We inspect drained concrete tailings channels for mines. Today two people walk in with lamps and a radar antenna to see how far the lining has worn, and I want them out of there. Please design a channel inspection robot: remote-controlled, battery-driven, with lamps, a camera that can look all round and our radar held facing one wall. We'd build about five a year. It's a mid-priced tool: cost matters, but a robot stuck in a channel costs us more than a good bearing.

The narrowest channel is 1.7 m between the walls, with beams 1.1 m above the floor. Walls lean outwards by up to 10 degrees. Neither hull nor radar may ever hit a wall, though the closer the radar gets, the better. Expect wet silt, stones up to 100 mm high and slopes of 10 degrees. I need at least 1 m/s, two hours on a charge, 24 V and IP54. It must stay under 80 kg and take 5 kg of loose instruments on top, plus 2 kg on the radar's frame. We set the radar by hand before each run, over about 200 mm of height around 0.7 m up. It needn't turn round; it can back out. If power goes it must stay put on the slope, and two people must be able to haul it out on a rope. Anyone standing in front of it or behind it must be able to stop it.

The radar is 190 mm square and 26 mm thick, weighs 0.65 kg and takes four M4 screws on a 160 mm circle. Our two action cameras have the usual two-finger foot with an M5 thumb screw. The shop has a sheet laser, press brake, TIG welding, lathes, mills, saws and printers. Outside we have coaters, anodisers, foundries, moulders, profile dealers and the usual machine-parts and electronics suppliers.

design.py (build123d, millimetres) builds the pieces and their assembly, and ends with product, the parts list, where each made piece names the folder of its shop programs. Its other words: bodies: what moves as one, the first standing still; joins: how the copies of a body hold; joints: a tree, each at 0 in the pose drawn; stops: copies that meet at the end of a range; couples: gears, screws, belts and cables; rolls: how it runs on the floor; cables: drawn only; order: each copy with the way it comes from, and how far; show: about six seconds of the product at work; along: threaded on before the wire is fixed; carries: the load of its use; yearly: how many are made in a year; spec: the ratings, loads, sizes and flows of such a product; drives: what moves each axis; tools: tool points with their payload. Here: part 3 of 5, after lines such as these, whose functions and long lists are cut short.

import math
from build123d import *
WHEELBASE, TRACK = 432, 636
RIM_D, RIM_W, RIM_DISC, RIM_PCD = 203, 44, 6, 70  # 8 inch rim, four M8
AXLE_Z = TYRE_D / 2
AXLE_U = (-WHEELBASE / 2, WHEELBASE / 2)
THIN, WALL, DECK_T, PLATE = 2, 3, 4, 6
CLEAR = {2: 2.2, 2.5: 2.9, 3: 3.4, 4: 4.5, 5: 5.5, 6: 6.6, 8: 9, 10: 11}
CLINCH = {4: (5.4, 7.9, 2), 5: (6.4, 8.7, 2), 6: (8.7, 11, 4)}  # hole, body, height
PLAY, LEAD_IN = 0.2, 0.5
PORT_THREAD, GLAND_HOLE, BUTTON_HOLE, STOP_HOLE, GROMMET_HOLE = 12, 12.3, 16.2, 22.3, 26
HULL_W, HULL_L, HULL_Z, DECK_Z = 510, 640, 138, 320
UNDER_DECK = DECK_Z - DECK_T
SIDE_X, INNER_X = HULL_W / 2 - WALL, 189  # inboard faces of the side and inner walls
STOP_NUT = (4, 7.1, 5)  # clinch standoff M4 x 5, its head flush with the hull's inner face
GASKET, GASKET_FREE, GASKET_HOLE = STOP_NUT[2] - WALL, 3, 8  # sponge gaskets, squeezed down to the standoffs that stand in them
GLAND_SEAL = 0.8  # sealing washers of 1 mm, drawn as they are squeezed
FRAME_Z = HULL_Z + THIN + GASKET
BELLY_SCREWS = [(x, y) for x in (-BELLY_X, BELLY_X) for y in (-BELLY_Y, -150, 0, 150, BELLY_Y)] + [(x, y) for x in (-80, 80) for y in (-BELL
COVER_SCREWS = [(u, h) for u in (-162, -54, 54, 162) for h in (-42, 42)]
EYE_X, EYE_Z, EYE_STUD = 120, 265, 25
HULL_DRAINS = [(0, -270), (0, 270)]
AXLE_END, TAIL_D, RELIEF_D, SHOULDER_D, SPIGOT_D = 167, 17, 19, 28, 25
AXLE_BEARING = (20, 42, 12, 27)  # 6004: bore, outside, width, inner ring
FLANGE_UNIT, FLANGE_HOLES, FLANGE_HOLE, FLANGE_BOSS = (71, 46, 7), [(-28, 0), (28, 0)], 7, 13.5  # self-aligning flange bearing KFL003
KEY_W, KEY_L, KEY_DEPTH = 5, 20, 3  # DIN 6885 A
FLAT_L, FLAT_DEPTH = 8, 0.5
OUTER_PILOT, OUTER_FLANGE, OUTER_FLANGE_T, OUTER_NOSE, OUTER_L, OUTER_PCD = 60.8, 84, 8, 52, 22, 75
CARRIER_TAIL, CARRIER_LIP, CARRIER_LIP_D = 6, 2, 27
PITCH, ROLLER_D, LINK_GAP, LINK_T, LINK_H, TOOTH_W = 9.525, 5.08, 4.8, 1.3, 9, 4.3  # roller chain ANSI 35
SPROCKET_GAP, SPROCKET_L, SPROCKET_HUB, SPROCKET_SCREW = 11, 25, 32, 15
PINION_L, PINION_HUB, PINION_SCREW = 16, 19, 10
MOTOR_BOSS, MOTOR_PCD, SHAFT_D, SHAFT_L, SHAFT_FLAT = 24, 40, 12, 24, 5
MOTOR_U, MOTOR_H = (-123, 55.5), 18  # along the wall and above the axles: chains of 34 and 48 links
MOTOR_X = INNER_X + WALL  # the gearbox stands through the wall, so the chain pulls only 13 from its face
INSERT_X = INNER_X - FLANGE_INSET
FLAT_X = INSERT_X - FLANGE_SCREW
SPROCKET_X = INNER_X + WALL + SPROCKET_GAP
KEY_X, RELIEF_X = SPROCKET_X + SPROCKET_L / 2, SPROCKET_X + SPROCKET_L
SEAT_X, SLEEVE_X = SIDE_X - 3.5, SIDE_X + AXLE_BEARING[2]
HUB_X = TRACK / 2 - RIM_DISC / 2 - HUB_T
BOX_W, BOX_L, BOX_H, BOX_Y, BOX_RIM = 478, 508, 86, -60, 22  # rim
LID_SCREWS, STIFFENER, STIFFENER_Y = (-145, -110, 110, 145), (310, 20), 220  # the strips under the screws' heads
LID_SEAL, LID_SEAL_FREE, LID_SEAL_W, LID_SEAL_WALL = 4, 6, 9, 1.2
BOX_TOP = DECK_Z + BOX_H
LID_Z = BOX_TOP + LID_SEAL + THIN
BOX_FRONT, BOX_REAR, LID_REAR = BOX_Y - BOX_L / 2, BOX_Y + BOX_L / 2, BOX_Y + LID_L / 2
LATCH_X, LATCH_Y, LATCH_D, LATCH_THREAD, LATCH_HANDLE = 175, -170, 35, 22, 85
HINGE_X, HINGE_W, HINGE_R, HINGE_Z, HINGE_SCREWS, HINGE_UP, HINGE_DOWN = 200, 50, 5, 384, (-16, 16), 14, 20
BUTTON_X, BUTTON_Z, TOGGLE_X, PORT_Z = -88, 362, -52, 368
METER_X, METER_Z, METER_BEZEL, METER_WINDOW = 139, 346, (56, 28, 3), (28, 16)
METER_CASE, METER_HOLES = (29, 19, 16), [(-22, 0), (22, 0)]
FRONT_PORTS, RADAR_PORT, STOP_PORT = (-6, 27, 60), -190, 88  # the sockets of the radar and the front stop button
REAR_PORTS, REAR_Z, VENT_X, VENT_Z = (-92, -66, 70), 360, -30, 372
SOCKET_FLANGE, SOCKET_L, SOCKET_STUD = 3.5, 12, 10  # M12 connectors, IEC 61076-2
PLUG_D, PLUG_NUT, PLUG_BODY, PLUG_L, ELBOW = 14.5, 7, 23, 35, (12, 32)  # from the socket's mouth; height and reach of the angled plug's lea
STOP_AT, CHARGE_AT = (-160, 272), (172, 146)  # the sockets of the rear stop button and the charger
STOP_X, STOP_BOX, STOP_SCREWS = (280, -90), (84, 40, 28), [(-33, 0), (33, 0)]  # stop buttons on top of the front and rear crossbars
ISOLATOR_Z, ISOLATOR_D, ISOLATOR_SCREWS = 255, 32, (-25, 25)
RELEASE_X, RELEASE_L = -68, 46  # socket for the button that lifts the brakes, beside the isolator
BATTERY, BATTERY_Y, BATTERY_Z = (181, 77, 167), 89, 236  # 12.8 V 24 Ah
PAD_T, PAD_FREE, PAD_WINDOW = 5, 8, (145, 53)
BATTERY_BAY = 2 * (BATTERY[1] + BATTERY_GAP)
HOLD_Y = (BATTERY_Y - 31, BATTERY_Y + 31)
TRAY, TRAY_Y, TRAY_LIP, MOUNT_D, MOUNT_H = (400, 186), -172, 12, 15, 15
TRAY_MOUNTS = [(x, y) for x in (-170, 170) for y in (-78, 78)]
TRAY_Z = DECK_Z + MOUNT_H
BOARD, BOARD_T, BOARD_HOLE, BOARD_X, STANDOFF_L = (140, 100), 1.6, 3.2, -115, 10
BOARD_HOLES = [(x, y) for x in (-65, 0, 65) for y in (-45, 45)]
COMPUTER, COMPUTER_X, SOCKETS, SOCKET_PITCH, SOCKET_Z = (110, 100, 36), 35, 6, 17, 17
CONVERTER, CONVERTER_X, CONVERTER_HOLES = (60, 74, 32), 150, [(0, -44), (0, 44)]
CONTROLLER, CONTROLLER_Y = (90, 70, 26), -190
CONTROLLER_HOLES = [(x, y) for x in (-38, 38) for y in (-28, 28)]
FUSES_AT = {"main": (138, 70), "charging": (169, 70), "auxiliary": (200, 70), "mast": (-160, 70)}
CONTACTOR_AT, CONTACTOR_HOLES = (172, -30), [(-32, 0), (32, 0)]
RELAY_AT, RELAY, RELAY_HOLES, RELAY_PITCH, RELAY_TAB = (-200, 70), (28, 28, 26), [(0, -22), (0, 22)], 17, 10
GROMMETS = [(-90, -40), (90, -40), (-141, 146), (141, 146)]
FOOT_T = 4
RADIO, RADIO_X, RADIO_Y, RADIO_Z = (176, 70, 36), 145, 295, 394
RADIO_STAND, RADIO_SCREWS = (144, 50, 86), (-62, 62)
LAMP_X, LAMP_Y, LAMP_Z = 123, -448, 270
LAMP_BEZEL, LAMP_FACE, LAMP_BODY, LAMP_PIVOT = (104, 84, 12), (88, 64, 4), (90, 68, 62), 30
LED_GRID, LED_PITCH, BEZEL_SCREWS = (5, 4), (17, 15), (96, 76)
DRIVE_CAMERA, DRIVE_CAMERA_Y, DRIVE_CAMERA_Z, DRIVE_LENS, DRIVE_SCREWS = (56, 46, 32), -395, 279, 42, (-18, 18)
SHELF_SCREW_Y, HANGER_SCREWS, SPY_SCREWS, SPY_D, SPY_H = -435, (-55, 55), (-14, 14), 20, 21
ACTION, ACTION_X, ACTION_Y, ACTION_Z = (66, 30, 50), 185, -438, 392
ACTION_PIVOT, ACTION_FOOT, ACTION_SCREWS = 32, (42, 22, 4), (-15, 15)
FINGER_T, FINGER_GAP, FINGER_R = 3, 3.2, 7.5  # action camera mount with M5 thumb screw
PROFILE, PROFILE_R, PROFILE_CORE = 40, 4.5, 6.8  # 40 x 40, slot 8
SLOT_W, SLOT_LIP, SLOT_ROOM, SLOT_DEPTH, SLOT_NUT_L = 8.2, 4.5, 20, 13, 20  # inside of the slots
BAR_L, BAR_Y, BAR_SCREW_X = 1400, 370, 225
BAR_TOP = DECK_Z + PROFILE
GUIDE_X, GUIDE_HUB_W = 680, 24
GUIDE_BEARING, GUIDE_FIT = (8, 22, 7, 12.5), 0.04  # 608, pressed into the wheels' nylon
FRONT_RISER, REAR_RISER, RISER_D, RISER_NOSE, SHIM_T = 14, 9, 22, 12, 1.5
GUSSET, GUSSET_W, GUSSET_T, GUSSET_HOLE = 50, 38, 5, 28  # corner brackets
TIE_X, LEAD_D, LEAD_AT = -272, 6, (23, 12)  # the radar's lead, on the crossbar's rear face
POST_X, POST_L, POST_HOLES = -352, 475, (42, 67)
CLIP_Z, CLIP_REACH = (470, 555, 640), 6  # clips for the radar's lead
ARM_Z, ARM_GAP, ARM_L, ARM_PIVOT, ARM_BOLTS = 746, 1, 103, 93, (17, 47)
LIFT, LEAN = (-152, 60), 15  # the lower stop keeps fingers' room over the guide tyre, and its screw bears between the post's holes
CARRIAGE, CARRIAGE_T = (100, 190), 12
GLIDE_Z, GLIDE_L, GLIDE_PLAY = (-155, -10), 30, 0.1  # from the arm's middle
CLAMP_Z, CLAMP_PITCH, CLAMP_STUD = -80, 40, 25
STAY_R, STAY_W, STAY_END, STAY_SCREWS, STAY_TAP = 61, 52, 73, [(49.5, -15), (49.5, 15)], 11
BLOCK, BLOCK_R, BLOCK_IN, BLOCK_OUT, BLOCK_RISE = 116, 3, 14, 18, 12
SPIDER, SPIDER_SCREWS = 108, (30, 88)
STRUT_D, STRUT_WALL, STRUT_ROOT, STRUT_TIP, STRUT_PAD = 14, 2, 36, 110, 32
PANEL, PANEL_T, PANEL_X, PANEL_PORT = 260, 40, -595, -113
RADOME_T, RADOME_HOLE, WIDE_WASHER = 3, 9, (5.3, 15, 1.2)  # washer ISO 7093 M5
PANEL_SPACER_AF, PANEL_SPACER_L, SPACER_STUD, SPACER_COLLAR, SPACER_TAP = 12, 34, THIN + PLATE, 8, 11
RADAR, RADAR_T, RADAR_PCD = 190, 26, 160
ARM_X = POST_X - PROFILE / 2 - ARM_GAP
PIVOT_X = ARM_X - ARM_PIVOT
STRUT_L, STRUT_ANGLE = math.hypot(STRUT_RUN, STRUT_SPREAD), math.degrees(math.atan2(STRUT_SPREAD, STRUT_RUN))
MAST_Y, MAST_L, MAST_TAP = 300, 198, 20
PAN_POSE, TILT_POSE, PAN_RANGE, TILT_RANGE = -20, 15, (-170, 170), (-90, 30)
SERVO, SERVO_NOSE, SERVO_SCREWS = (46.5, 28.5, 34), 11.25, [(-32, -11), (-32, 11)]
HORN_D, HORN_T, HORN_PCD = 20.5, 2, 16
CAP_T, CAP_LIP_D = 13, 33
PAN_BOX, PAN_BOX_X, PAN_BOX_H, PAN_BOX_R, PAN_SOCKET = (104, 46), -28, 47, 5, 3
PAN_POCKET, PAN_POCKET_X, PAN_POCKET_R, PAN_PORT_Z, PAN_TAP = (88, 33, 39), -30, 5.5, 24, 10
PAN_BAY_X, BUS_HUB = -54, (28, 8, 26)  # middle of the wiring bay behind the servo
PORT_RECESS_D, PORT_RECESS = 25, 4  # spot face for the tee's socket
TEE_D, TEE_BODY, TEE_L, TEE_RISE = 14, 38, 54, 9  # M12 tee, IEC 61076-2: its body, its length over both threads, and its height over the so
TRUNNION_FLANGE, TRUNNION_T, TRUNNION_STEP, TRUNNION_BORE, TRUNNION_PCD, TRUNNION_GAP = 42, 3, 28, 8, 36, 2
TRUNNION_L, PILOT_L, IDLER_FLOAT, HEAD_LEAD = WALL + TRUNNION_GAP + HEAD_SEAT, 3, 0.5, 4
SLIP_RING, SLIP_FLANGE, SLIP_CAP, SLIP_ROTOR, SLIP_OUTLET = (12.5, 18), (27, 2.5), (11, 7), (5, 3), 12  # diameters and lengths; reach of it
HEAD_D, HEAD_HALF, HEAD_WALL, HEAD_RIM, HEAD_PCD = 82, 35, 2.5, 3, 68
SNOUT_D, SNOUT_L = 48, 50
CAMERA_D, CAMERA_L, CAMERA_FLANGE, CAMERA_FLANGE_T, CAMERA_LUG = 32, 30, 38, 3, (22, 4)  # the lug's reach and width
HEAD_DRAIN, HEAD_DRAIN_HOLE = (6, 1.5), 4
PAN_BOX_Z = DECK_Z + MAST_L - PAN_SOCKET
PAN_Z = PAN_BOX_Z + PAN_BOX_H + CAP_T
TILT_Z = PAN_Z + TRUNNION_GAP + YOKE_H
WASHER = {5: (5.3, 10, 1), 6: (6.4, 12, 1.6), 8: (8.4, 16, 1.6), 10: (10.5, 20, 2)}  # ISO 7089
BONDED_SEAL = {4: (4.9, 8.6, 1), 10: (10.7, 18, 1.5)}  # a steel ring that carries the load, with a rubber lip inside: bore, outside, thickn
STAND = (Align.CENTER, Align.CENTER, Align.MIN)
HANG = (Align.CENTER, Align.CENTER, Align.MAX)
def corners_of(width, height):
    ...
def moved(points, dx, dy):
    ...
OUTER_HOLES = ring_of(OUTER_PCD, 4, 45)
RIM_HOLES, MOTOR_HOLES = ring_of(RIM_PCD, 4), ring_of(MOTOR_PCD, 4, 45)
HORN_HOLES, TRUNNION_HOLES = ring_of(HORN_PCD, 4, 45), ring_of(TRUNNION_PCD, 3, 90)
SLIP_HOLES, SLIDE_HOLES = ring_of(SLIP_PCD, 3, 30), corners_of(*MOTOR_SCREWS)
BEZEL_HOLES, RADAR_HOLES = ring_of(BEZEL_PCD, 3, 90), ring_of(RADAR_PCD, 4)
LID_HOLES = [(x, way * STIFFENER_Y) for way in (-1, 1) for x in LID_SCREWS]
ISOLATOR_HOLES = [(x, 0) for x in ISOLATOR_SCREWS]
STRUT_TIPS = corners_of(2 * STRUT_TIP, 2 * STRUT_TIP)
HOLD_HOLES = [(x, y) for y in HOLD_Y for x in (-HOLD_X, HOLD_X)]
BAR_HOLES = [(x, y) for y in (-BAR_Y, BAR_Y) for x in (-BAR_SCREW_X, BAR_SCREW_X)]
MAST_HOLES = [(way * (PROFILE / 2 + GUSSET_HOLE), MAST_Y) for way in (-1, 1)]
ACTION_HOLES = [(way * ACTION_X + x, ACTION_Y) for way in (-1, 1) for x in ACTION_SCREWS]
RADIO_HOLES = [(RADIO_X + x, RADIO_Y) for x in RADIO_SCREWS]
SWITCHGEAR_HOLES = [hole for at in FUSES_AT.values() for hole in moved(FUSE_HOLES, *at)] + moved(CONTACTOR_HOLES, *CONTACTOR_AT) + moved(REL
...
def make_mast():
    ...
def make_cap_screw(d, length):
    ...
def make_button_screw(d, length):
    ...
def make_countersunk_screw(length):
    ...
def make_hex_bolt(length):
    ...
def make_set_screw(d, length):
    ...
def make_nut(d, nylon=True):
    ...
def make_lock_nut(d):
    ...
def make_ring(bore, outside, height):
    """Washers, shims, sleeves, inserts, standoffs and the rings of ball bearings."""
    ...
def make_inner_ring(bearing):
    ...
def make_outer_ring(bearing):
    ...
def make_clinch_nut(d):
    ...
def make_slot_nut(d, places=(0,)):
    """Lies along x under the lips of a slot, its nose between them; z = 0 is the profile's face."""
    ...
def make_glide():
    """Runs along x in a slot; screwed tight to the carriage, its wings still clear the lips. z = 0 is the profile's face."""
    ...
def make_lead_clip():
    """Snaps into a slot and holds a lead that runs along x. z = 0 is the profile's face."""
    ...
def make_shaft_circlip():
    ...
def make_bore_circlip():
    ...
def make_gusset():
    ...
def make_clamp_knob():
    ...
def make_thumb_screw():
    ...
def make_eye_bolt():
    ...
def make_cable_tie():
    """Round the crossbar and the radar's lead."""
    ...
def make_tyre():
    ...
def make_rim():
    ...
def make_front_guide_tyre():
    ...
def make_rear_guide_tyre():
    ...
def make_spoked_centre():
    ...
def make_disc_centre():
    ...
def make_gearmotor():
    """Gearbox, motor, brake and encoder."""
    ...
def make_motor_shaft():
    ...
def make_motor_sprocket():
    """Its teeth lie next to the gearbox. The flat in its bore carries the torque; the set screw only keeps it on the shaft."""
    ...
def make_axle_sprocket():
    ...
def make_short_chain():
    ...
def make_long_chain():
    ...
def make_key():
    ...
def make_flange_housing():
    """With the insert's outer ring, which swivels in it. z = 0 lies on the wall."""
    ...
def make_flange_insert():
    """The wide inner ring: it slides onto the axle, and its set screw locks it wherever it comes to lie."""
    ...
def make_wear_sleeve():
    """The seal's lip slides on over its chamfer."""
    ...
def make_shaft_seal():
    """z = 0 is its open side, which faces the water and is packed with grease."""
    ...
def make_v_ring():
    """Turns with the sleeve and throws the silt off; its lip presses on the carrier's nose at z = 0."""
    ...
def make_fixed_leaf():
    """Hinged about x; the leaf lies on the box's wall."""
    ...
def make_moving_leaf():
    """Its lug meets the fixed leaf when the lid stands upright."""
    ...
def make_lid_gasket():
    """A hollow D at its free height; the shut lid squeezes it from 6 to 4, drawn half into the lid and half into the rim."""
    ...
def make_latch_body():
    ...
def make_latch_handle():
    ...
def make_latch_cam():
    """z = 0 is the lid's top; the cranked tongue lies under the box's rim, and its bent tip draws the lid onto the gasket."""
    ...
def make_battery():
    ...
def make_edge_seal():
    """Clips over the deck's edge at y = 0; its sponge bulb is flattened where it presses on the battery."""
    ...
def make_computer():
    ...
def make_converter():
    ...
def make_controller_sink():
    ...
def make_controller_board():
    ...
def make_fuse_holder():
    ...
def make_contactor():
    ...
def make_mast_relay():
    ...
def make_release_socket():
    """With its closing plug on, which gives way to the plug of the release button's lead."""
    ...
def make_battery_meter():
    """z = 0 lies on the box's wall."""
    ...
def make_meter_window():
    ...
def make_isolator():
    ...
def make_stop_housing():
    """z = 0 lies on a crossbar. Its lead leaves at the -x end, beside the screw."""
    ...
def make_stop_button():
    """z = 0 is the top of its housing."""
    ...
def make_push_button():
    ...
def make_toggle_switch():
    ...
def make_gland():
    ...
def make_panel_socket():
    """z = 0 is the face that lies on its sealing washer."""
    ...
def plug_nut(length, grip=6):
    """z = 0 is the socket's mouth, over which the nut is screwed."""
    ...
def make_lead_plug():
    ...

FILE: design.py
def make_angled_plug():
    """Its lead leaves along -x."""
    rise, reach = ELBOW
    with BuildPart() as plug:
        add(plug_nut(rise + PLUG_D / 2))
        with Locations(Pos(0, 0, rise) * Rot(0, -90, 0)):
            Cone(5.5, 4, reach, align=STAND)
    return plug.part


def make_drain_plug():
    with BuildPart() as plug:
        Cylinder(2.5, 5, align=HANG)
        extrude(hexagon(8), amount=3)
        Cylinder(3, 4.5, align=STAND)
        extrude(holes([(0, 0)], 2.5), amount=-5, mode=Mode.SUBTRACT)
    return plug.part


def make_bus_hub():
    """Lies on its back at y = 0; its sockets face +y."""
    length, thickness, height = BUS_HUB
    with BuildPart() as hub:
        Box(length, thickness, height, align=(Align.CENTER, Align.MIN, Align.CENTER))
        with Locations((0, thickness, 0)):
            with GridLocations(9, 1, 3, 1):
                Box(5, 6, 14, mode=Mode.SUBTRACT)
    return hub.part


def make_charging_socket():
    with BuildPart() as socket:
        revolve(half_section((0, -18), (7, -18), (7, -10), (8, -10), (8, 0), (11, 0), (11, 3), (9.5, 3), (9.5, 12), (0, 12)))
        chamfer(rims(socket, 9.5, 12), 1)
    return socket.part


def make_breather():
    """Evens out the hull's pressure; the batteries are charged with the lid open."""
    with BuildPart() as breather:
        Cylinder(PORT_THREAD / 2, 8, align=HANG)
        extrude(hexagon(17), amount=3)
        Cylinder(8, 6, align=STAND)
        extrude(holes([(0, 0)], 6), amount=-8, mode=Mode.SUBTRACT)
    return breather.part


def make_grommet():
    groove, lip = GROMMET_HOLE / 2, GROMMET_HOLE / 2 + 3
    with BuildPart() as grommet:
        revolve(half_section((0, -2), (lip, -2), (lip, 0), (groove, 0), (groove, DECK_T), (lip, DECK_T), (lip, DECK_T + 2), (0, DECK_T + 2)))
        Hole(groove - 2)
    return grommet.part


def make_slip_ring():
    """The stator; z = 0 is its flange's underside, and its moulded lead leaves along +y."""
    with BuildPart() as stator:
        Cylinder(SLIP_RING[0] / 2, SLIP_RING[1], align=HANG)
        chamfer(rims(stator, SLIP_RING[0] / 2, -SLIP_RING[1]), LEAD_IN)
        Cylinder(SLIP_FLANGE[0] / 2, SLIP_FLANGE[1], align=STAND)
        with Locations((0, 0, SLIP_FLANGE[1])):
            Cylinder(SLIP_CAP[0] / 2, SLIP_CAP[1], align=STAND)
        extrude(holes([(0, SLIP_FLANGE[1] + SLIP_CAP[1] / 2)], HEAD_LEAD + 2, Plane.XZ), amount=-SLIP_OUTLET)
        extrude(holes([(0, 0)], SLIP_ROTOR[0] + 0.1, Plane.XY.offset(-SLIP_RING[1])), amount=SLIP_RING[1] / 2, mode=Mode.SUBTRACT)
        extrude(holes(SLIP_HOLES, CLEAR[2.5]), amount=SLIP_FLANGE[1], mode=Mode.SUBTRACT)
    return stator.part


def make_slip_ring_rotor():
    """z = 0 is the stator's end. Its wires take it round with the head."""
    with BuildPart() as rotor:
        with Locations((0, 0, -SLIP_ROTOR[1])):
            Cylinder(SLIP_ROTOR[0] / 2, SLIP_ROTOR[1] + SLIP_RING[1] / 2, align=STAND)
    return rotor.part


def make_o_ring(bore, cord):
    with BuildPart() as ring:
        Torus((bore + cord) / 2, cord / 2)
    return ring.part


def make_head_drain():
    with BuildPart() as disc:
        Cylinder(HEAD_DRAIN[0] / 2, HEAD_DRAIN[1], align=HANG)
    return disc.part


def make_rubber_mount():
    with BuildPart() as mount:
        Cylinder(MOUNT_D / 2, MOUNT_H, align=STAND)
        for z in (0, MOUNT_H - 5):
            extrude(holes([(0, 0)], 4, Plane.XY.offset(z)), amount=5, mode=Mode.SUBTRACT)
    return mount.part


def make_radio():
    with BuildPart() as radio:
        Box(*RADIO)
        fillet(radio.edges(), 5)
        extrude(holes([(x, 0) for x in RADIO_SCREWS], 4, Plane.XZ.offset(-RADIO[1] / 2)), amount=8, mode=Mode.SUBTRACT)
        with Locations((RADIO[0] / 2 - 10, 20, RADIO[2] / 2)):
            Hole(3, 5)
    return radio.part


def make_aerial():
    with BuildPart() as aerial:
        revolve(half_section((0, -4), (3, -4), (3, 0), (4, 0), (4, 5), (1, 9), (1, 70), (0, 70)))
    return aerial.part


def make_lamp_housing():
    """Shines along +z."""
    with BuildPart() as lamp:
        with BuildSketch():
            RectangleRounded(*LAMP_BODY[:2], 6)
        extrude(amount=-LAMP_BODY[2])
        with BuildSketch():
            RectangleRounded(*LAMP_BEZEL[:2], 7)
        extrude(amount=-LAMP_BEZEL[2])
        Box(*LAMP_FACE, align=HANG, mode=Mode.SUBTRACT)
        with Locations(*[(way * x, 0, -LAMP_BODY[2]) for way in (-1, 1) for x in (9, 18, 27, 36)]):
            Box(5, LAMP_BODY[1], 22, align=STAND, mode=Mode.SUBTRACT)
        for way in (-1, 1):
            extrude(holes([(0, -LAMP_PIVOT)], 6, Plane.YZ.offset(way * LAMP_BODY[0] / 2)), amount=-10 * way, mode=Mode.SUBTRACT)
        extrude(holes(corners_of(*BEZEL_SCREWS), 3), amount=-8, mode=Mode.SUBTRACT)
    return lamp.part


def make_lamp_leds():
    with BuildPart() as leds:
        with BuildSketch():
            with GridLocations(*LED_PITCH, *LED_GRID):
                Circle(9)
            Rectangle(LED_PITCH[0] * (LED_GRID[0] - 1), LED_PITCH[1] * (LED_GRID[1] - 1))
        extrude(amount=2)
        with Locations((0, 0, 2)):
            with GridLocations(*LED_PITCH, *LED_GRID):
                Cone(6.5, 4, 1.5, align=STAND)
    return leds.part


def make_driving_camera():
    depth = DRIVE_CAMERA[2]
    with BuildPart() as camera:
        with BuildSketch():
            RectangleRounded(*DRIVE_CAMERA[:2], 6)
        extrude(amount=depth)
        revolve(half_section((0, depth), (DRIVE_LENS / 2, depth), (DRIVE_LENS / 2, depth + 16), (17, depth + 16), (16, depth + 11), (11, depth + 15), (5, depth + 17), (0, depth + 17.5)))
        extrude(holes([(x, 0) for x in DRIVE_SCREWS], 4), amount=8, mode=Mode.SUBTRACT)
    return camera.part


def make_bullet_camera():
    with BuildPart() as camera:
        with BuildSketch():
            SlotOverall(40, 14)
        extrude(amount=FOOT_T)
        Cylinder(4, SPY_H, align=STAND)
        with Locations(Pos(0, 0, SPY_H) * Rot(90, 0, 0)):
            Cylinder(SPY_D / 2, 26)
            with Locations((0, 0, 13)):
                Hole(6, 2)
        extrude(holes([(x, 0) for x in SPY_SCREWS], CLEAR[4]), amount=FOOT_T, mode=Mode.SUBTRACT)
    return camera.part


def make_action_camera():
    """In its frame, about the middle of its body."""
    width, depth, height = ACTION
    drop, face = ACTION_Z - DECK_Z - ACTION_PIVOT, Plane.XZ.offset(depth / 2)
    with BuildPart() as camera:
        with BuildSketch(Plane.XZ):
            RectangleRounded(width, height, 8)
        extrude(amount=depth / 2, both=True)
        fillet(camera.edges().group_by(Axis.Y)[0], 2)
        with BuildSketch(face):
            with Locations((14, 6)):
                RectangleRounded(31, 31, 6)
        extrude(amount=6)
        with BuildSketch(face.offset(6)):
            with Locations((14, 6)):
                RectangleRounded(24, 24, 4)
        extrude(amount=-1.5, mode=Mode.SUBTRACT)
        with BuildSketch(face):
            with Locations((-17, 6)):
                RectangleRounded(18, 20, 2)
        extrude(amount=-0.6, mode=Mode.SUBTRACT)
        with Locations((-16, 0, height / 2)):
            Cylinder(6, 1.5, align=STAND)
        with BuildSketch(*[Plane.YZ.offset(way * (FINGER_T + FINGER_GAP) / 2) for way in (-1, 1)]):
            with Locations((0, -drop / 2)):
                Rectangle(2 * FINGER_R, drop)
            with Locations((0, -drop)):
                Circle(FINGER_R)
                Circle(CLEAR[5] / 2, mode=Mode.SUBTRACT)
        extrude(amount=FINGER_GAP / 2, both=True)
    return camera.part


def make_action_lens():
    with BuildPart() as lens:
        with BuildSketch(Plane.XZ.offset(ACTION[1] / 2 + 4.5)):
            with Locations((14, 6)):
                RectangleRounded(24, 24, 4)
        extrude(amount=1)
    return lens.part


def make_radar():
    with BuildPart() as radar:
        with BuildSketch():
            RectangleRounded(RADAR, RADAR, 14)
        extrude(amount=-RADAR_T)
        extrude(holes(RADAR_HOLES, 4), amount=-8, mode=Mode.SUBTRACT)
    return radar.part


def make_servo():
    """z = 0 is the face that carries the horn."""
    with BuildPart() as servo:
        with BuildSketch():
            with Locations((SERVO_NOSE - SERVO[0] / 2, 0)):
                RectangleRounded(*SERVO[:2], 3)
        extrude(amount=-SERVO[2])
        Hole(HORN_D / 2 + 0.05, 3)
        extrude(holes(SERVO_SCREWS, 2.5), amount=-5, mode=Mode.SUBTRACT)
    return servo.part


def make_servo_horn():
    with BuildPart() as horn:
        with Locations((0, 0, HORN_T)):
            Cylinder(HORN_D / 2, HORN_T + 3, align=HANG)
            Cylinder(TRUNNION_BORE / 2 - 0.05, 2, align=STAND)
        extrude(holes(HORN_HOLES, 2, Plane.XY.offset(HORN_T)), amount=-4, mode=Mode.SUBTRACT)
    return horn.part


def make_head_camera():
    with BuildPart() as camera:
        revolve(half_section((0, -CAMERA_L), (CAMERA_D / 2, -CAMERA_L), (CAMERA_D / 2, -CAMERA_FLANGE_T), (CAMERA_FLANGE / 2, -CAMERA_FLANGE_T),
                             (CAMERA_FLANGE / 2, 0), (8, 0), (8, 2), (6, 2), (6, 1), (0, 1.8)))
        Box(*CAMERA_LUG, CAMERA_FLANGE_T, align=(Align.MAX, Align.CENTER, Align.MAX))
        with PolarLocations(11.5, 8):
            Cylinder(2, 1, align=STAND)
    return camera.part


def make_mast_tee():
    """z = 0 is the socket's mouth, over which its nut is screwed; a plug is screwed onto each end of its body, along y."""
    with BuildPart() as tee:
        add(plug_nut(TEE_RISE, grip=TEE_RISE - TEE_D / 2 - LEAD_IN))
        with Locations(Pos(0, 0, TEE_RISE) * Rot(90, 0, 0)):
            Cylinder(TEE_D / 2, TEE_BODY)
            Cylinder(PORT_THREAD / 2 - 0.01, TEE_L)
    return tee.part


# ================================================================ places
# Each turn points a piece's +z the way of its name; all but DOWN keep its +y upright.
DOWN, FLIP, FRONT = Rot(180, 0, 0), Rot(0, 180, 0), Rot(90, 0, 0)
RIGHT, BACK, LEFT = (Rot(0, 0, turn) * FRONT for turn in (90, 180, 270))
QUARTER, HALF = Rot(0, 0, 90), Rot(0, 0, 180)
WAYS = (-1, 1)


def spots(frames, points, z, turn=Location()):
    """A place at each point of each frame."""
    return [frame * Pos(x, y, z) * turn for frame in frames for x, y in points]


FLOOR, MIDDLE = [Location()], [(0, 0)]
SIDES = [Pos(0, 0, AXLE_Z) * RIGHT, Pos(0, 0, AXLE_Z) * LEFT]
CORNERS = ["front right", "rear right", "rear left", "front left"]
AXLES = spots(SIDES, [(u, 0) for u in AXLE_U], 0)
MOTORS = spots(SIDES, [(u, MOTOR_H) for u in MOTOR_U], MOTOR_X)
INSERTS = spots(AXLES, MIDDLE, INSERT_X, FLIP)
COVERS = spots(SIDES, [(0, MOTOR_H)], HULL_W / 2)
NOSE, TAIL = [Pos(0, -HULL_L / 2, 0) * FRONT], [Pos(0, HULL_L / 2, 0) * BACK]
EYES = spots(TAIL, [(-EYE_X, EYE_Z), (EYE_X, EYE_Z)], 0)
BOX_FACE, BOX_BACK = [Pos(0, BOX_FRONT, 0) * FRONT], [Pos(0, BOX_REAR, 0) * BACK]
BOX_PORTS = spots(BOX_FACE, [(x, PORT_Z) for x in FRONT_PORTS], 0) + spots(BOX_BACK, [(-x, REAR_Z) for x in REAR_PORTS], 0) + [BOX_FACE[0] * Pos(RADAR_PORT, PORT_Z)]
RESET = BOX_FACE[0] * Pos(BUTTON_X, BUTTON_Z)
TOGGLE, VENT = BOX_FACE[0] * Pos(TOGGLE_X, PORT_Z), BOX_BACK[0] * Pos(-VENT_X, VENT_Z)
STOPS = [Pos(x, way * BAR_Y, BAR_TOP) for way, x in zip(WAYS, STOP_X)]
STOP_PORTS = [BOX_FACE[0] * Pos(STOP_PORT, PORT_Z), Pos(*STOP_AT, DECK_Z)]
CHARGE, ISOLATOR = Pos(*CHARGE_AT, DECK_Z), TAIL[0] * Pos(0, ISOLATOR_Z)
METER, RELEASE = BOX_FACE[0] * Pos(METER_X, METER_Z), TAIL[0] * Pos(-RELEASE_X, ISOLATOR_Z)
HINGES = [Pos(way * HINGE_X, LID_REAR + HINGE_R, HINGE_Z) for way in WAYS]
LOW_LEAVES, HIGH_LEAVES = ([(x, HINGE_Z + rise) for x in HINGE_HOLES] for rise in (-HINGE_DOWN, HINGE_UP))
LID_TOP, LID_BACK = [Pos(0, BOX_Y, LID_Z)], [Pos(0, LID_REAR, 0) * BACK]
LATCHES = [Pos(way * LATCH_X, LATCH_Y, LID_Z) for way in WAYS]
TRAY_AT = [Pos(0, TRAY_Y, TRAY_Z)]
BOARD_AT = TRAY_AT[0] * Pos(BOARD_X, 0, STANDOFF_L)
CONTROLLER_AT = Pos(0, CONTROLLER_Y, UNDER_DECK) * DOWN
LAMPS = [Pos(way * LAMP_X, LAMP_Y, LAMP_Z) * FRONT for way in WAYS]
STIRRUPS = [Pos(way * LAMP_X, LAMP_Y + LAMP_PIVOT, UNDER_DECK) for way in WAYS]
DRIVE_EYE = Pos(0, DRIVE_CAMERA_Y, DRIVE_CAMERA_Z) * FRONT
ACTIONS = [Pos(way * ACTION_X, ACTION_Y, 0) for way in WAYS]
FINGERS = 1.5 * FINGER_T + FINGER_GAP
GUIDE_NAMES = ["front left guide", "front right guide", "rear left guide", "rear right guide"]
GUIDE_FEET = spots(FLOOR, [(way * GUIDE_X, y) for y in (-BAR_Y, BAR_Y) for way in WAYS], BAR_TOP)
GUIDES = [foot * Pos(0, 0, rise + GUIDE_HUB_W / 2) for foot, rise in zip(GUIDE_FEET, [FRONT_RISER] * 2 + [REAR_RISER] * 2)]
GUIDE_SEATS = [guide * Pos(0, 0, z) for guide in GUIDES for z in (-GUIDE_HUB_W / 2, GUIDE_HUB_W / 2 - GUIDE_BEARING[2])]
GUSSETS = [foot * turn * Pos(PROFILE / 2, 0, 0) for foot in (Pos(POST_X, -BAR_Y, BAR_TOP), Pos(0, MAST_Y, DECK_Z)) for turn in (Location(), HALF)]
GUSSET_FEET = [gusset * Pos(GUSSET_HOLE, 0, 0) for gusset in GUSSETS]
GUSSET_BACKS = [gusset * Pos(0, 0, GUSSET_HOLE) * RIGHT * QUARTER for gusset in GUSSETS]
POST_SLOT = [Pos(POST_X, PROFILE / 2 - BAR_Y, ARM_Z) * BACK * QUARTER]
CLAMPS = [(way * CLAMP_PITCH / 2, 0) for way in WAYS]
GLIDES = [(z, 0) for z in GLIDE_Z]
END_STOPS = [(end + z + way * (GLIDE_L + SLOT_NUT_L) / 2, 0) for way, end, z in zip(WAYS, LIFT, GLIDE_Z)]
CLIPS = [Pos(POST_X + PROFILE / 2, -BAR_Y, z) * RIGHT * QUARTER for z in CLIP_Z]
ARM_FRONT = [Pos(ARM_X - z, -BAR_Y - PROFILE / 2, ARM_Z) * FRONT for z in ARM_BOLTS]
PIVOT = Pos(PIVOT_X, -BAR_Y, ARM_Z)
STAY, LEAN_LOCK = PIVOT * RIGHT * Pos(0, 0, BLOCK_IN), PIVOT * Pos(STAY_R, PROFILE / 2 + CARRIAGE_T + WALL, 0) * BACK
SPIDER_AT = [PIVOT * RIGHT * Pos(0, BLOCK_RISE, -BLOCK_OUT - PLATE)]
STRUTS = [SPIDER_AT[0] * FLIP * Rot(0, 0, 45 + 90 * k) * Pos(STRUT_ROOT * math.sqrt(2), 0, 0) * Rot(0, STRUT_ANGLE, 0) for k in range(4)]
PANEL_AT = [Pos(PANEL_X, -BAR_Y, ARM_Z + BLOCK_RISE) * RIGHT]
LEFT_GLAND, NOSE_PORT, RIGHT_GLAND = spots(NOSE, NOSE_PORTS, 0)
PANEL_SOCKET = PANEL_AT[0] * Pos(0, PANEL_PORT)
LAMP_GLANDS = [LEFT_GLAND, RIGHT_GLAND]
PORT_MOUTH = GLAND_SEAL + SOCKET_L
RADOME_Z = -THIN - PANEL_SPACER_L - RADOME_T
PAN_BASE = Pos(0, MAST_Y, PAN_BOX_Z) * Rot(0, 0, -90)
PAN_CAP = PAN_BASE * Pos(0, 0, PAN_BOX_H)
MAST_GLAND = PAN_BASE * Pos(PAN_BOX_X - PAN_BOX[0] / 2, 0, PAN_PORT_Z) * LEFT
MAST_PORT = PAN_BASE * Pos(PAN_BAY_X, PAN_BOX[1] / 2 - PORT_RECESS, PAN_PORT_Z) * BACK
MAST_TEE = MAST_PORT * Pos(0, 0, PORT_MOUTH)
TEE_ENDS = [MAST_TEE * Pos(0, way * TEE_L / 2, TEE_RISE) * Rot(-90 * way, 0, 0) for way in WAYS]
PORTS = [*BOX_PORTS, NOSE_PORT, PANEL_SOCKET, MAST_PORT, *STOP_PORTS]
PORT_WALLS = [THIN] * len(BOX_PORTS) + [WALL, THIN, (PAN_BOX[1] - PAN_POCKET[1]) / 2 - PORT_RECESS, THIN, DECK_T]
HUB_AT = PAN_BASE * Pos(PAN_BAY_X, -PAN_POCKET[1] / 2, PAN_PORT_Z)
PAN = Pos(0, MAST_Y, PAN_Z) * Rot(0, 0, PAN_POSE)
TILT = PAN * Pos(0, 0, TILT_Z - PAN_Z)
HEAD = TILT * Rot(TILT_POSE, 0, 0) * LEFT
HEAD_COVERS = [HEAD * turn * Pos(0, 0, HEAD_HALF - CAP_T) for turn in (Location(), DOWN)]
SERVOS = [PAN_CAP, HEAD_COVERS[0]]
JOURNALS = [PAN, TILT * LEFT * Pos(0, 0, HEAD_HALF), TILT * RIGHT * Pos(0, 0, HEAD_HALF)]
TRUNNIONS = spots(JOURNALS, MIDDLE, TRUNNION_GAP + WALL)
SLIP_AT = TRUNNIONS[2] * Pos(0, 0, TRUNNION_T)
MOUTH = HEAD * Pos(SNOUT_L, 0, 0) * RIGHT

if __name__ == "__main__":

    def each(places, piece):
        return [place * piece for place in places]

    m4_clinch, m5_clinch, m6_clinch, stop_nut = make_clinch_nut(4), make_clinch_nut(5), make_clinch_nut(6), make_ring(*STOP_NUT)
    m8_lock_nut, m8_slot_nut, m8_washer = make_nut(8), make_slot_nut(8), make_ring(*WASHER[8])
    m4x6, m4x8, m4x10, m4x12 = (make_button_screw(4, length) for length in (6, 8, 10, 12))
    gland, gland_nut, gland_seal, fuse = make_gland(), make_lock_nut(12), make_ring(PORT_THREAD, 16, GLAND_SEAL), make_fuse_holder()
    action_camera, action_lens, guide_bolt = make_action_camera(), make_action_lens(), make_cap_screw(8, 90)
    drain_plug, eye_seal, lid_seal = make_drain_plug(), BONDED_SEAL[10], BONDED_SEAL[4]
    chain_x = SPROCKET_X + TOOTH_W / 2
    assembly = Compound(children=[
        Pos(0, 0, UNDER_DECK) * make_deck(),  # Deck-1
        *each(spots(SIDES, MIDDLE, SIDE_X), make_side_wall()),  # Side wall
        *each(spots(SIDES, MIDDLE, INNER_X), make_inner_wall()),  # Inner wall
        NOSE[0] * Pos(0, AXLE_Z, -WALL) * make_front_wall(),  # Front wall-1
        TAIL[0] * Pos(0, AXLE_Z, -WALL) * make_rear_wall(),  # Rear wall-1
        Pos(0, 0, FRAME_Z) * make_bottom_frame(),  # Bottom frame-1
        Pos(0, 0, HULL_Z + THIN) * make_belly_gasket(),  # Belly gasket-1
        Pos(0, 0, HULL_Z) * make_belly_plate(),  # Belly plate-1
        *each(spots(FLOOR, BELLY_SCREWS, FRAME_Z + WALL, DOWN), stop_nut),  # Belly nut
        *each(spots(FLOOR, BELLY_SCREWS, HULL_Z, DOWN), m4x6),  # Belly screw
        *each(spots(FLOOR, HULL_DRAINS, HULL_Z, DOWN), m5_clinch),  # Drain nut
        *each(spots(FLOOR, HULL_DRAINS, HULL_Z - CLINCH[5][2], DOWN), drain_plug),  # Hull drain
        *each(spots(COVERS, MIDDLE, GASKET - GASKET_FREE), make_cover_gasket()),  # Cover gasket
        *each(spots(COVERS, MIDDLE, GASKET), make_side_cover()),  # Side cover
        *each(spots(COVERS, COVER_SCREWS, -WALL), stop_nut),  # Cover nut
        *each(spots(COVERS, COVER_SCREWS, GASKET + THIN), m4x6),  # Cover screw
        *each(spots(FLOOR, DECK_NUTS, UNDER_DECK, DOWN), m4_clinch),  # Deck nut

        *each(spots(FLOOR, HOLD_HOLES, UNDER_DECK, DOWN), m5_clinch),  # Battery nut
        *each(spots(FLOOR, MAST_HOLES, UNDER_DECK, DOWN), m6_clinch),  # Mast nut
        *each(EYES, make_ring(*eye_seal)),  # Eye seal
        *each(spots(EYES, MIDDLE, eye_seal[2]), make_eye_bolt()),  # Recovery eye
        *each(spots(EYES, MIDDLE, -WALL, FLIP), make_ring(*WASHER[10])),  # Eye washer
        *each(spots(EYES, MIDDLE, -WALL - WASHER[10][2], FLIP), make_nut(10)),  # Eye nut
        *each(AXLES, make_axle()),  # Axle
        *each(spots(AXLES, MIDDLE, HUB_X), make_hub_flange()),  # Hub flange
        *each(spots(AXLES, RIM_HOLES, HUB_X, FLIP), make_hex_bolt(25)),  # Wheel bolt
        *each(spots(AXLES, RIM_HOLES, (TRACK + RIM_DISC) / 2), m8_lock_nut),  # Wheel nut
        *each(spots(AXLES, MIDDLE, TRACK / 2), make_rim()),  # Rim
        *each(spots(AXLES, MIDDLE, TRACK / 2, QUARTER), make_tyre()),  # Tyre
        *each(spots(AXLES, MIDDLE, SLEEVE_X), make_wear_sleeve()),  # Wear sleeve
        *each(spots(AXLES, MIDDLE, SIDE_X + OUTER_L), make_v_ring()),  # V ring
        *each(spots(AXLES, MIDDLE, SIDE_X + OUTER_L - CARRIER_LIP, FLIP), make_shaft_seal()),  # Shaft seal
        *each(spots(AXLES, MIDDLE, SIDE_X), make_outer_carrier()),  # Outer carrier
        *each(spots(AXLES, OUTER_HOLES, SIDE_X, FLIP), m5_clinch),  # Outer carrier nut
        *each(spots(AXLES, OUTER_HOLES, HULL_W / 2 + OUTER_FLANGE_T), make_cap_screw(5, 16)),  # Outer carrier screw
        *each(spots(AXLES, MIDDLE, SIDE_X), make_inner_ring(AXLE_BEARING)),  # Axle bearing inner
        *each(spots(AXLES, MIDDLE, SIDE_X), make_outer_ring(AXLE_BEARING)),  # Axle bearing outer
        *each(spots(AXLES, MIDDLE, SIDE_X, FLIP), make_shaft_circlip()),  # Shaft circlip
        *each(spots(AXLES, MIDDLE, SIDE_X, FLIP), make_bore_circlip()),  # Bore circlip
        *each(spots(AXLES, MIDDLE, INNER_X, FLIP), make_flange_housing()),  # Flange bearing housing
        *each(INSERTS, make_flange_insert()),  # Flange bearing insert
        *each(spots(AXLES, [(0, FLAT_DEPTH - TAIL_D / 2 - 4)], FLAT_X, FRONT), make_set_screw(4, 4)),  # Insert set screw
        *each(spots(AXLES, FLANGE_HOLES, INNER_X + WALL), m6_clinch),  # Flange bearing nut
        *each(spots(AXLES, FLANGE_HOLES, INNER_X - FLANGE_UNIT[2], FLIP), make_ring(*WASHER[6])),  # Flange bearing washer
        *each(spots(AXLES, FLANGE_HOLES, INNER_X - FLANGE_UNIT[2] - WASHER[6][2], FLIP), make_cap_screw(6, 16)),  # Flange bearing screw
        *each(spots(AXLES, MIDDLE, KEY_X), make_key()),  # Key
        *each(spots(AXLES, MIDDLE, SPROCKET_X), make_axle_sprocket()),  # Axle sprocket
        *each(spots(AXLES, [(0, KEY_DEPTH - KEY_W - TAIL_D / 2 - 5)], SPROCKET_X + SPROCKET_SCREW, FRONT), make_set_screw(5, 5)),  # Sprocket set screw
        *each(MOTORS, make_gearmotor()),  # Gearmotor
        *each(MOTORS, make_motor_shaft()),  # Motor shaft
        *each(MOTORS, make_motor_plate()),  # Motor plate
        *each(spots(MOTORS, MOTOR_HOLES, PLATE - 0.1), make_countersunk_screw(16)),  # Motor screw
        *each(spots(MOTORS, SLIDE_HOLES, -WALL, FLIP), make_ring(*WASHER[5])),  # Slide washer
        *each(spots(MOTORS, SLIDE_HOLES, -WALL - WASHER[5][2], FLIP), make_cap_screw(5, 10)),  # Slide screw
        *each(spots(MOTORS, MIDDLE, SPROCKET_X - MOTOR_X), make_motor_sprocket()),  # Motor sprocket
        *each(spots(MOTORS, [(0, -SHAFT_FLAT - 4)], SPROCKET_X - MOTOR_X + PINION_SCREW, FRONT), make_set_screw(4, 4)),  # Motor set screw
        *each(spots(SIDES, MIDDLE, chain_x), make_short_chain()),  # Short chain
        *each(spots(SIDES, MIDDLE, chain_x), make_long_chain()),  # Long chain
        Pos(0, BOX_Y, BOX_TOP) * make_box(),  # Box-1
        Pos(0, BOX_Y, BOX_TOP - (LID_SEAL_FREE - LID_SEAL) / 2) * make_lid_gasket(),  # Lid gasket-1
        LID_TOP[0] * make_lid(),  # Lid-1
        *each(spots(LID_TOP, [(0, way * STIFFENER_Y) for way in WAYS], -THIN - WALL), make_lid_stiffener()),  # Lid stiffener
        *each(spots(LID_TOP, LID_HOLES, -THIN - WALL, DOWN), m4_clinch),  # Stiffener nut
        *each(spots(LID_TOP, LID_HOLES, 0), make_ring(*lid_seal)),  # Stiffener seal
        *each(spots(LID_TOP, LID_HOLES, lid_seal[2]), m4x10),  # Stiffener screw
        *each(HINGES, make_fixed_leaf()),  # Fixed leaf
        *each(HINGES, make_moving_leaf()),  # Moving leaf
        *each(spots(BOX_BACK, LOW_LEAVES, -THIN, FLIP), m4_clinch),  # Box nut
        *each(spots(LID_BACK, LOW_LEAVES, 0), m4x12),  # Fixed leaf screw
        *each(spots(LID_BACK, HIGH_LEAVES, -THIN, FLIP), m4_clinch),  # Lid nut
        *each(spots(LID_BACK, HIGH_LEAVES, FOOT_T), m4x8),  # Moving leaf screw
        *each(LATCHES, make_latch_body()),  # Latch body
        *each(LATCHES, make_latch_handle()),  # Latch handle
        *each(spots(LATCHES, MIDDLE, -THIN, DOWN), make_lock_nut(LATCH_THREAD)),  # Latch nut
        *each([LATCHES[0] * HALF, LATCHES[1]], make_latch_cam()),  # Latch cam
        *each(spots(LATCHES, MIDDLE, -17.2, DOWN), make_button_screw(5, 8)),  # Cam screw
        Pos(0, BATTERY_Y, DECK_Z) * make_battery_well(),  # Battery well-1
        Pos(0, BATTERY_Y, BATTERY_Z - PAD_T) * make_battery_pad(),  # Battery pad-1
        *each([Pos(0, BATTERY_Y, DECK_Z - DECK_T / 2) * turn * Pos(0, BATTERY_BAY / 2, 0) for turn in (HALF, Location())], make_edge_seal()),  # Edge seal
        *each([Pos(0, BATTERY_Y, BATTERY_Z) * turn * Pos(0, -BATTERY[1] / 2, 0) for turn in (Location(), HALF)], make_battery()),  # Battery
        *each([Pos(0, y, DECK_Z + WALL) for y in HOLD_Y], make_battery_strap()),  # Battery strap
        *each(spots(FLOOR, HOLD_HOLES, DECK_Z + WALL + THIN), make_button_screw(5, 12)),  # Battery screw
        TRAY_AT[0] * make_electronics_tray(),  # Electronics tray-1
        *each(spots(TRAY_AT, TRAY_MOUNTS, -MOUNT_H), make_rubber_mount()),  # Rubber mount
        *each(spots(TRAY_AT, TRAY_MOUNTS, -MOUNT_H - DECK_T, DOWN), m4x8),  # Mount screw
        *each(spots(TRAY_AT, TRAY_MOUNTS, THIN), m4x6),  # Tray screw
        *each(spots(TRAY_AT, UNIT_HOLES, 0, DOWN), m4_clinch),  # Tray nut
        *each(spots([BOARD_AT], BOARD_HOLES, -STANDOFF_L), make_ring(3, 4.2, STANDOFF_L)),  # Standoff
        BOARD_AT * make_power_board(),  # Power board-1
        *each(spots([BOARD_AT], BOARD_HOLES, BOARD_T), make_button_screw(3, 6)),  # Board screw
        TRAY_AT[0] * Pos(COMPUTER_X, 0, THIN) * make_computer(),  # Computer-1
        TRAY_AT[0] * Pos(CONVERTER_X, 0, THIN) * make_converter(),  # Converter-1
        *each(spots(TRAY_AT, UNIT_HOLES, THIN + FOOT_T), m4x10),  # Unit screw
        CONTROLLER_AT * make_controller_sink(),  # Motor controller-1
        CONTROLLER_AT * make_controller_board(),  # Motor controller board-1
        *each(spots([CONTROLLER_AT], CONTROLLER_HOLES, -DECK_T, DOWN), m4x10),  # Controller screw
        Pos(*FUSES_AT["main"], DECK_Z) * fuse,  # Main fuse-1
        Pos(*FUSES_AT["charging"], DECK_Z) * fuse,  # Charging fuse-1
        Pos(*FUSES_AT["auxiliary"], DECK_Z) * fuse,  # Auxiliary fuse-1
        Pos(*FUSES_AT["mast"], DECK_Z) * fuse,  # Mast fuse-1
        Pos(*CONTACTOR_AT, DECK_Z) * make_contactor(),  # Contactor-1
        Pos(*RELAY_AT, DECK_Z) * make_mast_relay(),  # Mast relay-1
        *each(spots(FLOOR, SWITCHGEAR_HOLES, DECK_Z + FOOT_T), m4x12),  # Switchgear screw
        ISOLATOR * make_isolator(),  # Isolator-1
        *each(spots([ISOLATOR], ISOLATOR_HOLES, -WALL, FLIP), m4_clinch),  # Isolator nut
        *each(spots([ISOLATOR], ISOLATOR_HOLES, FOOT_T), m4x10),  # Isolator screw
        RELEASE * make_release_socket(),  # Release socket-1
        RELEASE * Pos(0, 0, -WALL) * FLIP * make_lock_nut(22),  # Release socket nut-1
        *each(STOPS, make_stop_housing()),  # Stop housing
        *each(spots(STOPS, MIDDLE, STOP_BOX[2]), make_stop_button()),  # Stop button
        *each(spots(STOPS, STOP_SCREWS, 0), make_slot_nut(5)),  # Stop slot nut
        *each(spots(STOPS, STOP_SCREWS, FOOT_T), make_button_screw(5, 16)),  # Stop screw
        CHARGE * make_charging_socket(),  # Charging socket-1
        CHARGE * Pos(0, 0, -DECK_T) * FLIP * make_lock_nut(16),  # Charging socket nut-1
        VENT * make_breather(),  # Breather-1
        VENT * Pos(0, 0, -THIN) * FLIP * gland_nut,  # Breather nut-1
        RESET * make_push_button(),  # Push button-1
        RESET * Pos(0, 0, -THIN) * FLIP * make_lock_nut(16),  # Push button nut-1
        TOGGLE * make_toggle_switch(),  # Lamp switch-1
        TOGGLE * Pos(0, 0, -THIN) * FLIP * gland_nut,  # Lamp switch nut-1
        METER * make_battery_meter(),  # Battery meter-1
        METER * make_meter_window(),  # Meter window-1
        *each(spots([METER], METER_HOLES, -THIN, FLIP), m4_clinch),  # Meter nut
        *each(spots([METER], METER_HOLES, METER_BEZEL[2]), m4x8),  # Meter screw
        *each([*LAMP_GLANDS, MAST_GLAND], gland_seal),  # Gland seal
        *each(spots(LAMP_GLANDS, MIDDLE, GLAND_SEAL), gland),  # Gland
        *each(spots(LAMP_GLANDS, MIDDLE, -WALL, FLIP), gland_nut),  # Gland nut
        *each(PORTS, gland_seal),  # Socket seal
        *each(spots(PORTS, MIDDLE, GLAND_SEAL), make_panel_socket()),  # Panel socket
        *each([port * Pos(0, 0, -wall) * FLIP for port, wall in zip(PORTS, PORT_WALLS)], gland_nut),  # Socket nut
        *each(spots([*BOX_PORTS[:6], PANEL_SOCKET], MIDDLE, PORT_MOUTH) + TEE_ENDS + spots(STOP_PORTS, MIDDLE, PORT_MOUTH), make_lead_plug()),  # Lead plug
        *each(spots([BOX_PORTS[6], NOSE_PORT * QUARTER], MIDDLE, PORT_MOUTH), make_angled_plug()),  # Angled plug
        *each(spots(FLOOR, GROMMETS, UNDER_DECK), make_grommet()),  # Grommet
        Pos(RADIO_X, RADIO_Y + RADIO[1] / 2, DECK_Z) * make_radio_stand(),  # Radio stand-1
        *each(spots(FLOOR, RADIO_HOLES, DECK_Z + WALL), m4x10),  # Stand screw
        Pos(RADIO_X, RADIO_Y, RADIO_Z) * make_radio(),  # Radio-1
        *each(spots([Pos(RADIO_X, RADIO_Y, RADIO_Z) * BACK], [(x, 0) for x in RADIO_SCREWS], RADIO[1] / 2 + WALL), m4x10),  # Radio screw
        Pos(RADIO_X + RADIO[0] / 2 - 10, RADIO_Y + 20, RADIO_Z + RADIO[2] / 2) * make_aerial(),  # Aerial-1
        *each(LAMPS, make_lamp_housing()),  # Floodlight housing
        *each(spots(LAMPS, MIDDLE, -LAMP_FACE[2]), make_lamp_leds()),  # Floodlight LED
        *each(spots(LAMPS, corners_of(*BEZEL_SCREWS), 0), make_button_screw(3, 6)),  # Floodlight screw
        *each(STIRRUPS, make_lamp_stirrup()),  # Lamp stirrup
        *each([lamp * Pos(0, 0, -LAMP_PIVOT) * turn * Pos(0, 0, LAMP_BODY[0] / 2 + WALL) for lamp in LAMPS for turn in (Rot(0, -90, 0), Rot(0, 90, 0))], make_button_screw(6, 12)),  # Stirrup screw
        *each(spots(STIRRUPS, MIDDLE, -WALL, DOWN), make_hex_bolt(30)),  # Lamp bolt
        *each(spots(STIRRUPS, MIDDLE, DECK_T), m8_lock_nut),  # Lamp nut
        Pos(0, DRIVE_CAMERA_Y, UNDER_DECK) * make_camera_hanger(),  # Camera hanger-1
        *each(spots(FLOOR, SHELF_HOLES, UNDER_DECK - WALL, DOWN), m4_clinch),  # Hanger nut
        *each(spots(FLOOR, SHELF_HOLES[:2], DECK_Z), m4x10),  # Hanger screw
        DRIVE_EYE * make_driving_camera(),  # Driving camera-1
        *each(spots([DRIVE_EYE], [(x, 0) for x in DRIVE_SCREWS], -WALL, FLIP), m4x10),  # Driving camera screw
        Pos(0, SHELF_SCREW_Y, DECK_Z) * make_bullet_camera(),  # Bullet camera-1
        *each(spots(FLOOR, SHELF_HOLES[2:], DECK_Z + FOOT_T), make_button_screw(4, 16)),  # Bullet camera screw
        *each(spots(ACTIONS, MIDDLE, DECK_Z), make_action_mount()),  # Action mount
        *each(spots(FLOOR, ACTION_HOLES, DECK_Z + ACTION_FOOT[2]), m4x10),  # Action mount screw
        ACTIONS[0] * Pos(0, 0, ACTION_Z) * action_camera,  # Left action camera-1
        ACTIONS[0] * Pos(0, 0, ACTION_Z) * action_lens,  # Left action lens-1
        ACTIONS[1] * Pos(0, 0, ACTION_Z) * action_camera,  # Right action camera-1
        ACTIONS[1] * Pos(0, 0, ACTION_Z) * action_lens,  # Right action lens-1
        *each(spots(ACTIONS, [(FINGERS, 0)], DECK_Z + ACTION_PIVOT, RIGHT), make_thumb_screw()),  # Thumb screw
        *each(spots(ACTIONS, [(-FINGERS, 0)], DECK_Z + ACTION_PIVOT, LEFT), make_nut(5, nylon=False)),  # Thumb nut
        *each([Pos(0, way * BAR_Y, DECK_Z + PROFILE / 2) * RIGHT for way in WAYS], make_crossbar()),  # Crossbar
        *each(spots(FLOOR, BAR_HOLES, DECK_Z, DOWN), m8_slot_nut),  # Bar slot nut
        *each(spots(FLOOR, BAR_HOLES, UNDER_DECK, DOWN), m8_washer),  # Bar washer
        *each(spots(FLOOR, BAR_HOLES, UNDER_DECK - WASHER[8][2], DOWN), make_button_screw(8, 16)),  # Bar screw
        Pos(TIE_X, -BAR_Y, DECK_Z + PROFILE / 2) * RIGHT * make_cable_tie(),  # Cable tie-1
        *each(GUIDE_FEET[:2], make_front_riser()),  # Front riser
        *each(GUIDE_FEET[2:], make_rear_riser()),  # Rear riser
        *each(GUIDES[:2], make_spoked_centre()),  # Front guide centre
        *each(GUIDES[:2], make_front_guide_tyre()),  # Front guide tyre
        *each(GUIDES[2:], make_disc_centre()),  # Rear guide centre
        *each(GUIDES[2:], make_rear_guide_tyre()),  # Rear guide tyre
        *each(GUIDE_SEATS, make_inner_ring(GUIDE_BEARING)),  # Guide bearing inner
        *each(GUIDE_SEATS, make_outer_ring(GUIDE_BEARING)),  # Guide bearing outer
        *each(spots(GUIDES, MIDDLE, GUIDE_BEARING[2] - GUIDE_HUB_W / 2), make_guide_spacer()),  # Guide spacer
        *each(spots(GUIDES, MIDDLE, GUIDE_HUB_W / 2), make_ring(8.1, RISER_NOSE, SHIM_T)),  # Guide shim
        *each(spots(GUIDES[:2], MIDDLE, GUIDE_HUB_W / 2 + SHIM_T), guide_bolt),  # Front guide bolt
        *each(spots(GUIDES[2:], MIDDLE, GUIDE_HUB_W / 2 + SHIM_T), guide_bolt),  # Rear guide bolt
        *each(spots(GUIDE_FEET, MIDDLE, -PROFILE, DOWN), m8_washer),  # Guide washer
        *each(spots(GUIDE_FEET, MIDDLE, -PROFILE - WASHER[8][2], DOWN), make_nut(8, nylon=False)),  # Guide nut
        Pos(POST_X, -BAR_Y, BAR_TOP) * make_post(),  # Post-1
        *each(CLIPS, make_lead_clip()),  # Lead clip
        *each(GUSSETS, make_gusset()),  # Gusset
        *each(GUSSET_BACKS + GUSSET_FEET[:2], make_slot_nut(6)),  # Gusset slot nut
        *each(spots(GUSSET_BACKS + GUSSET_FEET, MIDDLE, GUSSET_T), make_button_screw(6, 16)),  # Gusset screw
        *each(spots(POST_SLOT, END_STOPS, 0), m8_slot_nut),  # End stop
        *each(spots(POST_SLOT, END_STOPS, 10 - SLOT_DEPTH), make_set_screw(8, 10)),  # End stop screw
        POST_SLOT[0] * Pos(CLAMP_Z, 0) * make_slot_nut(8, [x for x, _ in CLAMPS]),  # Clamp nut-1
        *each(spots(POST_SLOT, moved(CLAMPS, CLAMP_Z, 0), CARRIAGE_T), m8_washer),  # Clamp washer
        *each(spots(POST_SLOT, moved(CLAMPS, CLAMP_Z, 0), CARRIAGE_T + WASHER[8][2]), make_clamp_knob()),  # Clamp knob
        *each(spots(POST_SLOT, GLIDES, 0), make_glide()),  # Glide
        *each(spots(POST_SLOT, GLIDES, CARRIAGE_T), make_button_screw(5, 20)),  # Glide screw
        Pos(POST_X, PROFILE / 2 + CARRIAGE_T - BAR_Y, ARM_Z) * FRONT * make_carriage_plate(),  # Carriage plate-1
        Pos(ARM_X, -BAR_Y, ARM_Z) * LEFT * make_arm(),  # Arm-1
        *each(ARM_FRONT, make_button_screw(8, 50)),  # Arm bolt
        PIVOT * FRONT * Pos(0, 0, -PROFILE / 2) * make_hinge_pin(),  # Hinge pin-1
        PIVOT * FRONT * Pos(0, 0, BLOCK / 2) * make_hinge_knob(),  # Hinge knob-1
        PIVOT * RIGHT * make_hinge_block(),  # Hinge block-1
        STAY * make_lean_stay(),  # Lean stay-1
        *each(spots([STAY], STAY_SCREWS, WALL), make_button_screw(5, 12)),  # Stay screw
        LEAN_LOCK * m8_washer,  # Lean washer-1
        LEAN_LOCK * Pos(0, 0, WASHER[8][2]) * make_cap_screw(8, 16),  # Lean screw-1
        SPIDER_AT[0] * make_spider_plate(),  # Spider plate-1
        *each(spots(SPIDER_AT, corners_of(*SPIDER_SCREWS), 0, FLIP), make_button_screw(5, 16)),  # Spider screw
        *each(STRUTS, make_strut()),  # Strut
        *each(spots(PANEL_AT, STRUT_TIPS, 0), make_strut_pad()),  # Strut pad
        PANEL_AT[0] * make_panel_pan(),  # Panel pan-1
        PANEL_AT[0] * Pos(0, 0, -THIN) * make_radar(),  # Radar-1
        *each(spots(PANEL_AT, RADAR_HOLES, 0), m4x8),  # Radar screw
        *each(spots(PANEL_AT, STRUT_TIPS, RADOME_Z + RADOME_T), make_panel_spacer()),  # Panel spacer
        PANEL_AT[0] * Pos(0, 0, RADOME_Z) * make_radome(),  # Radome-1
        *each(spots(PANEL_AT, STRUT_TIPS, RADOME_Z, FLIP), make_ring(*WIDE_WASHER)),  # Panel washer
        *each(spots(PANEL_AT, STRUT_TIPS, RADOME_Z - WIDE_WASHER[2], FLIP), make_button_screw(5, 10)),  # Panel screw
        Pos(0, MAST_Y, DECK_Z) * make_mast(),  # Mast-1
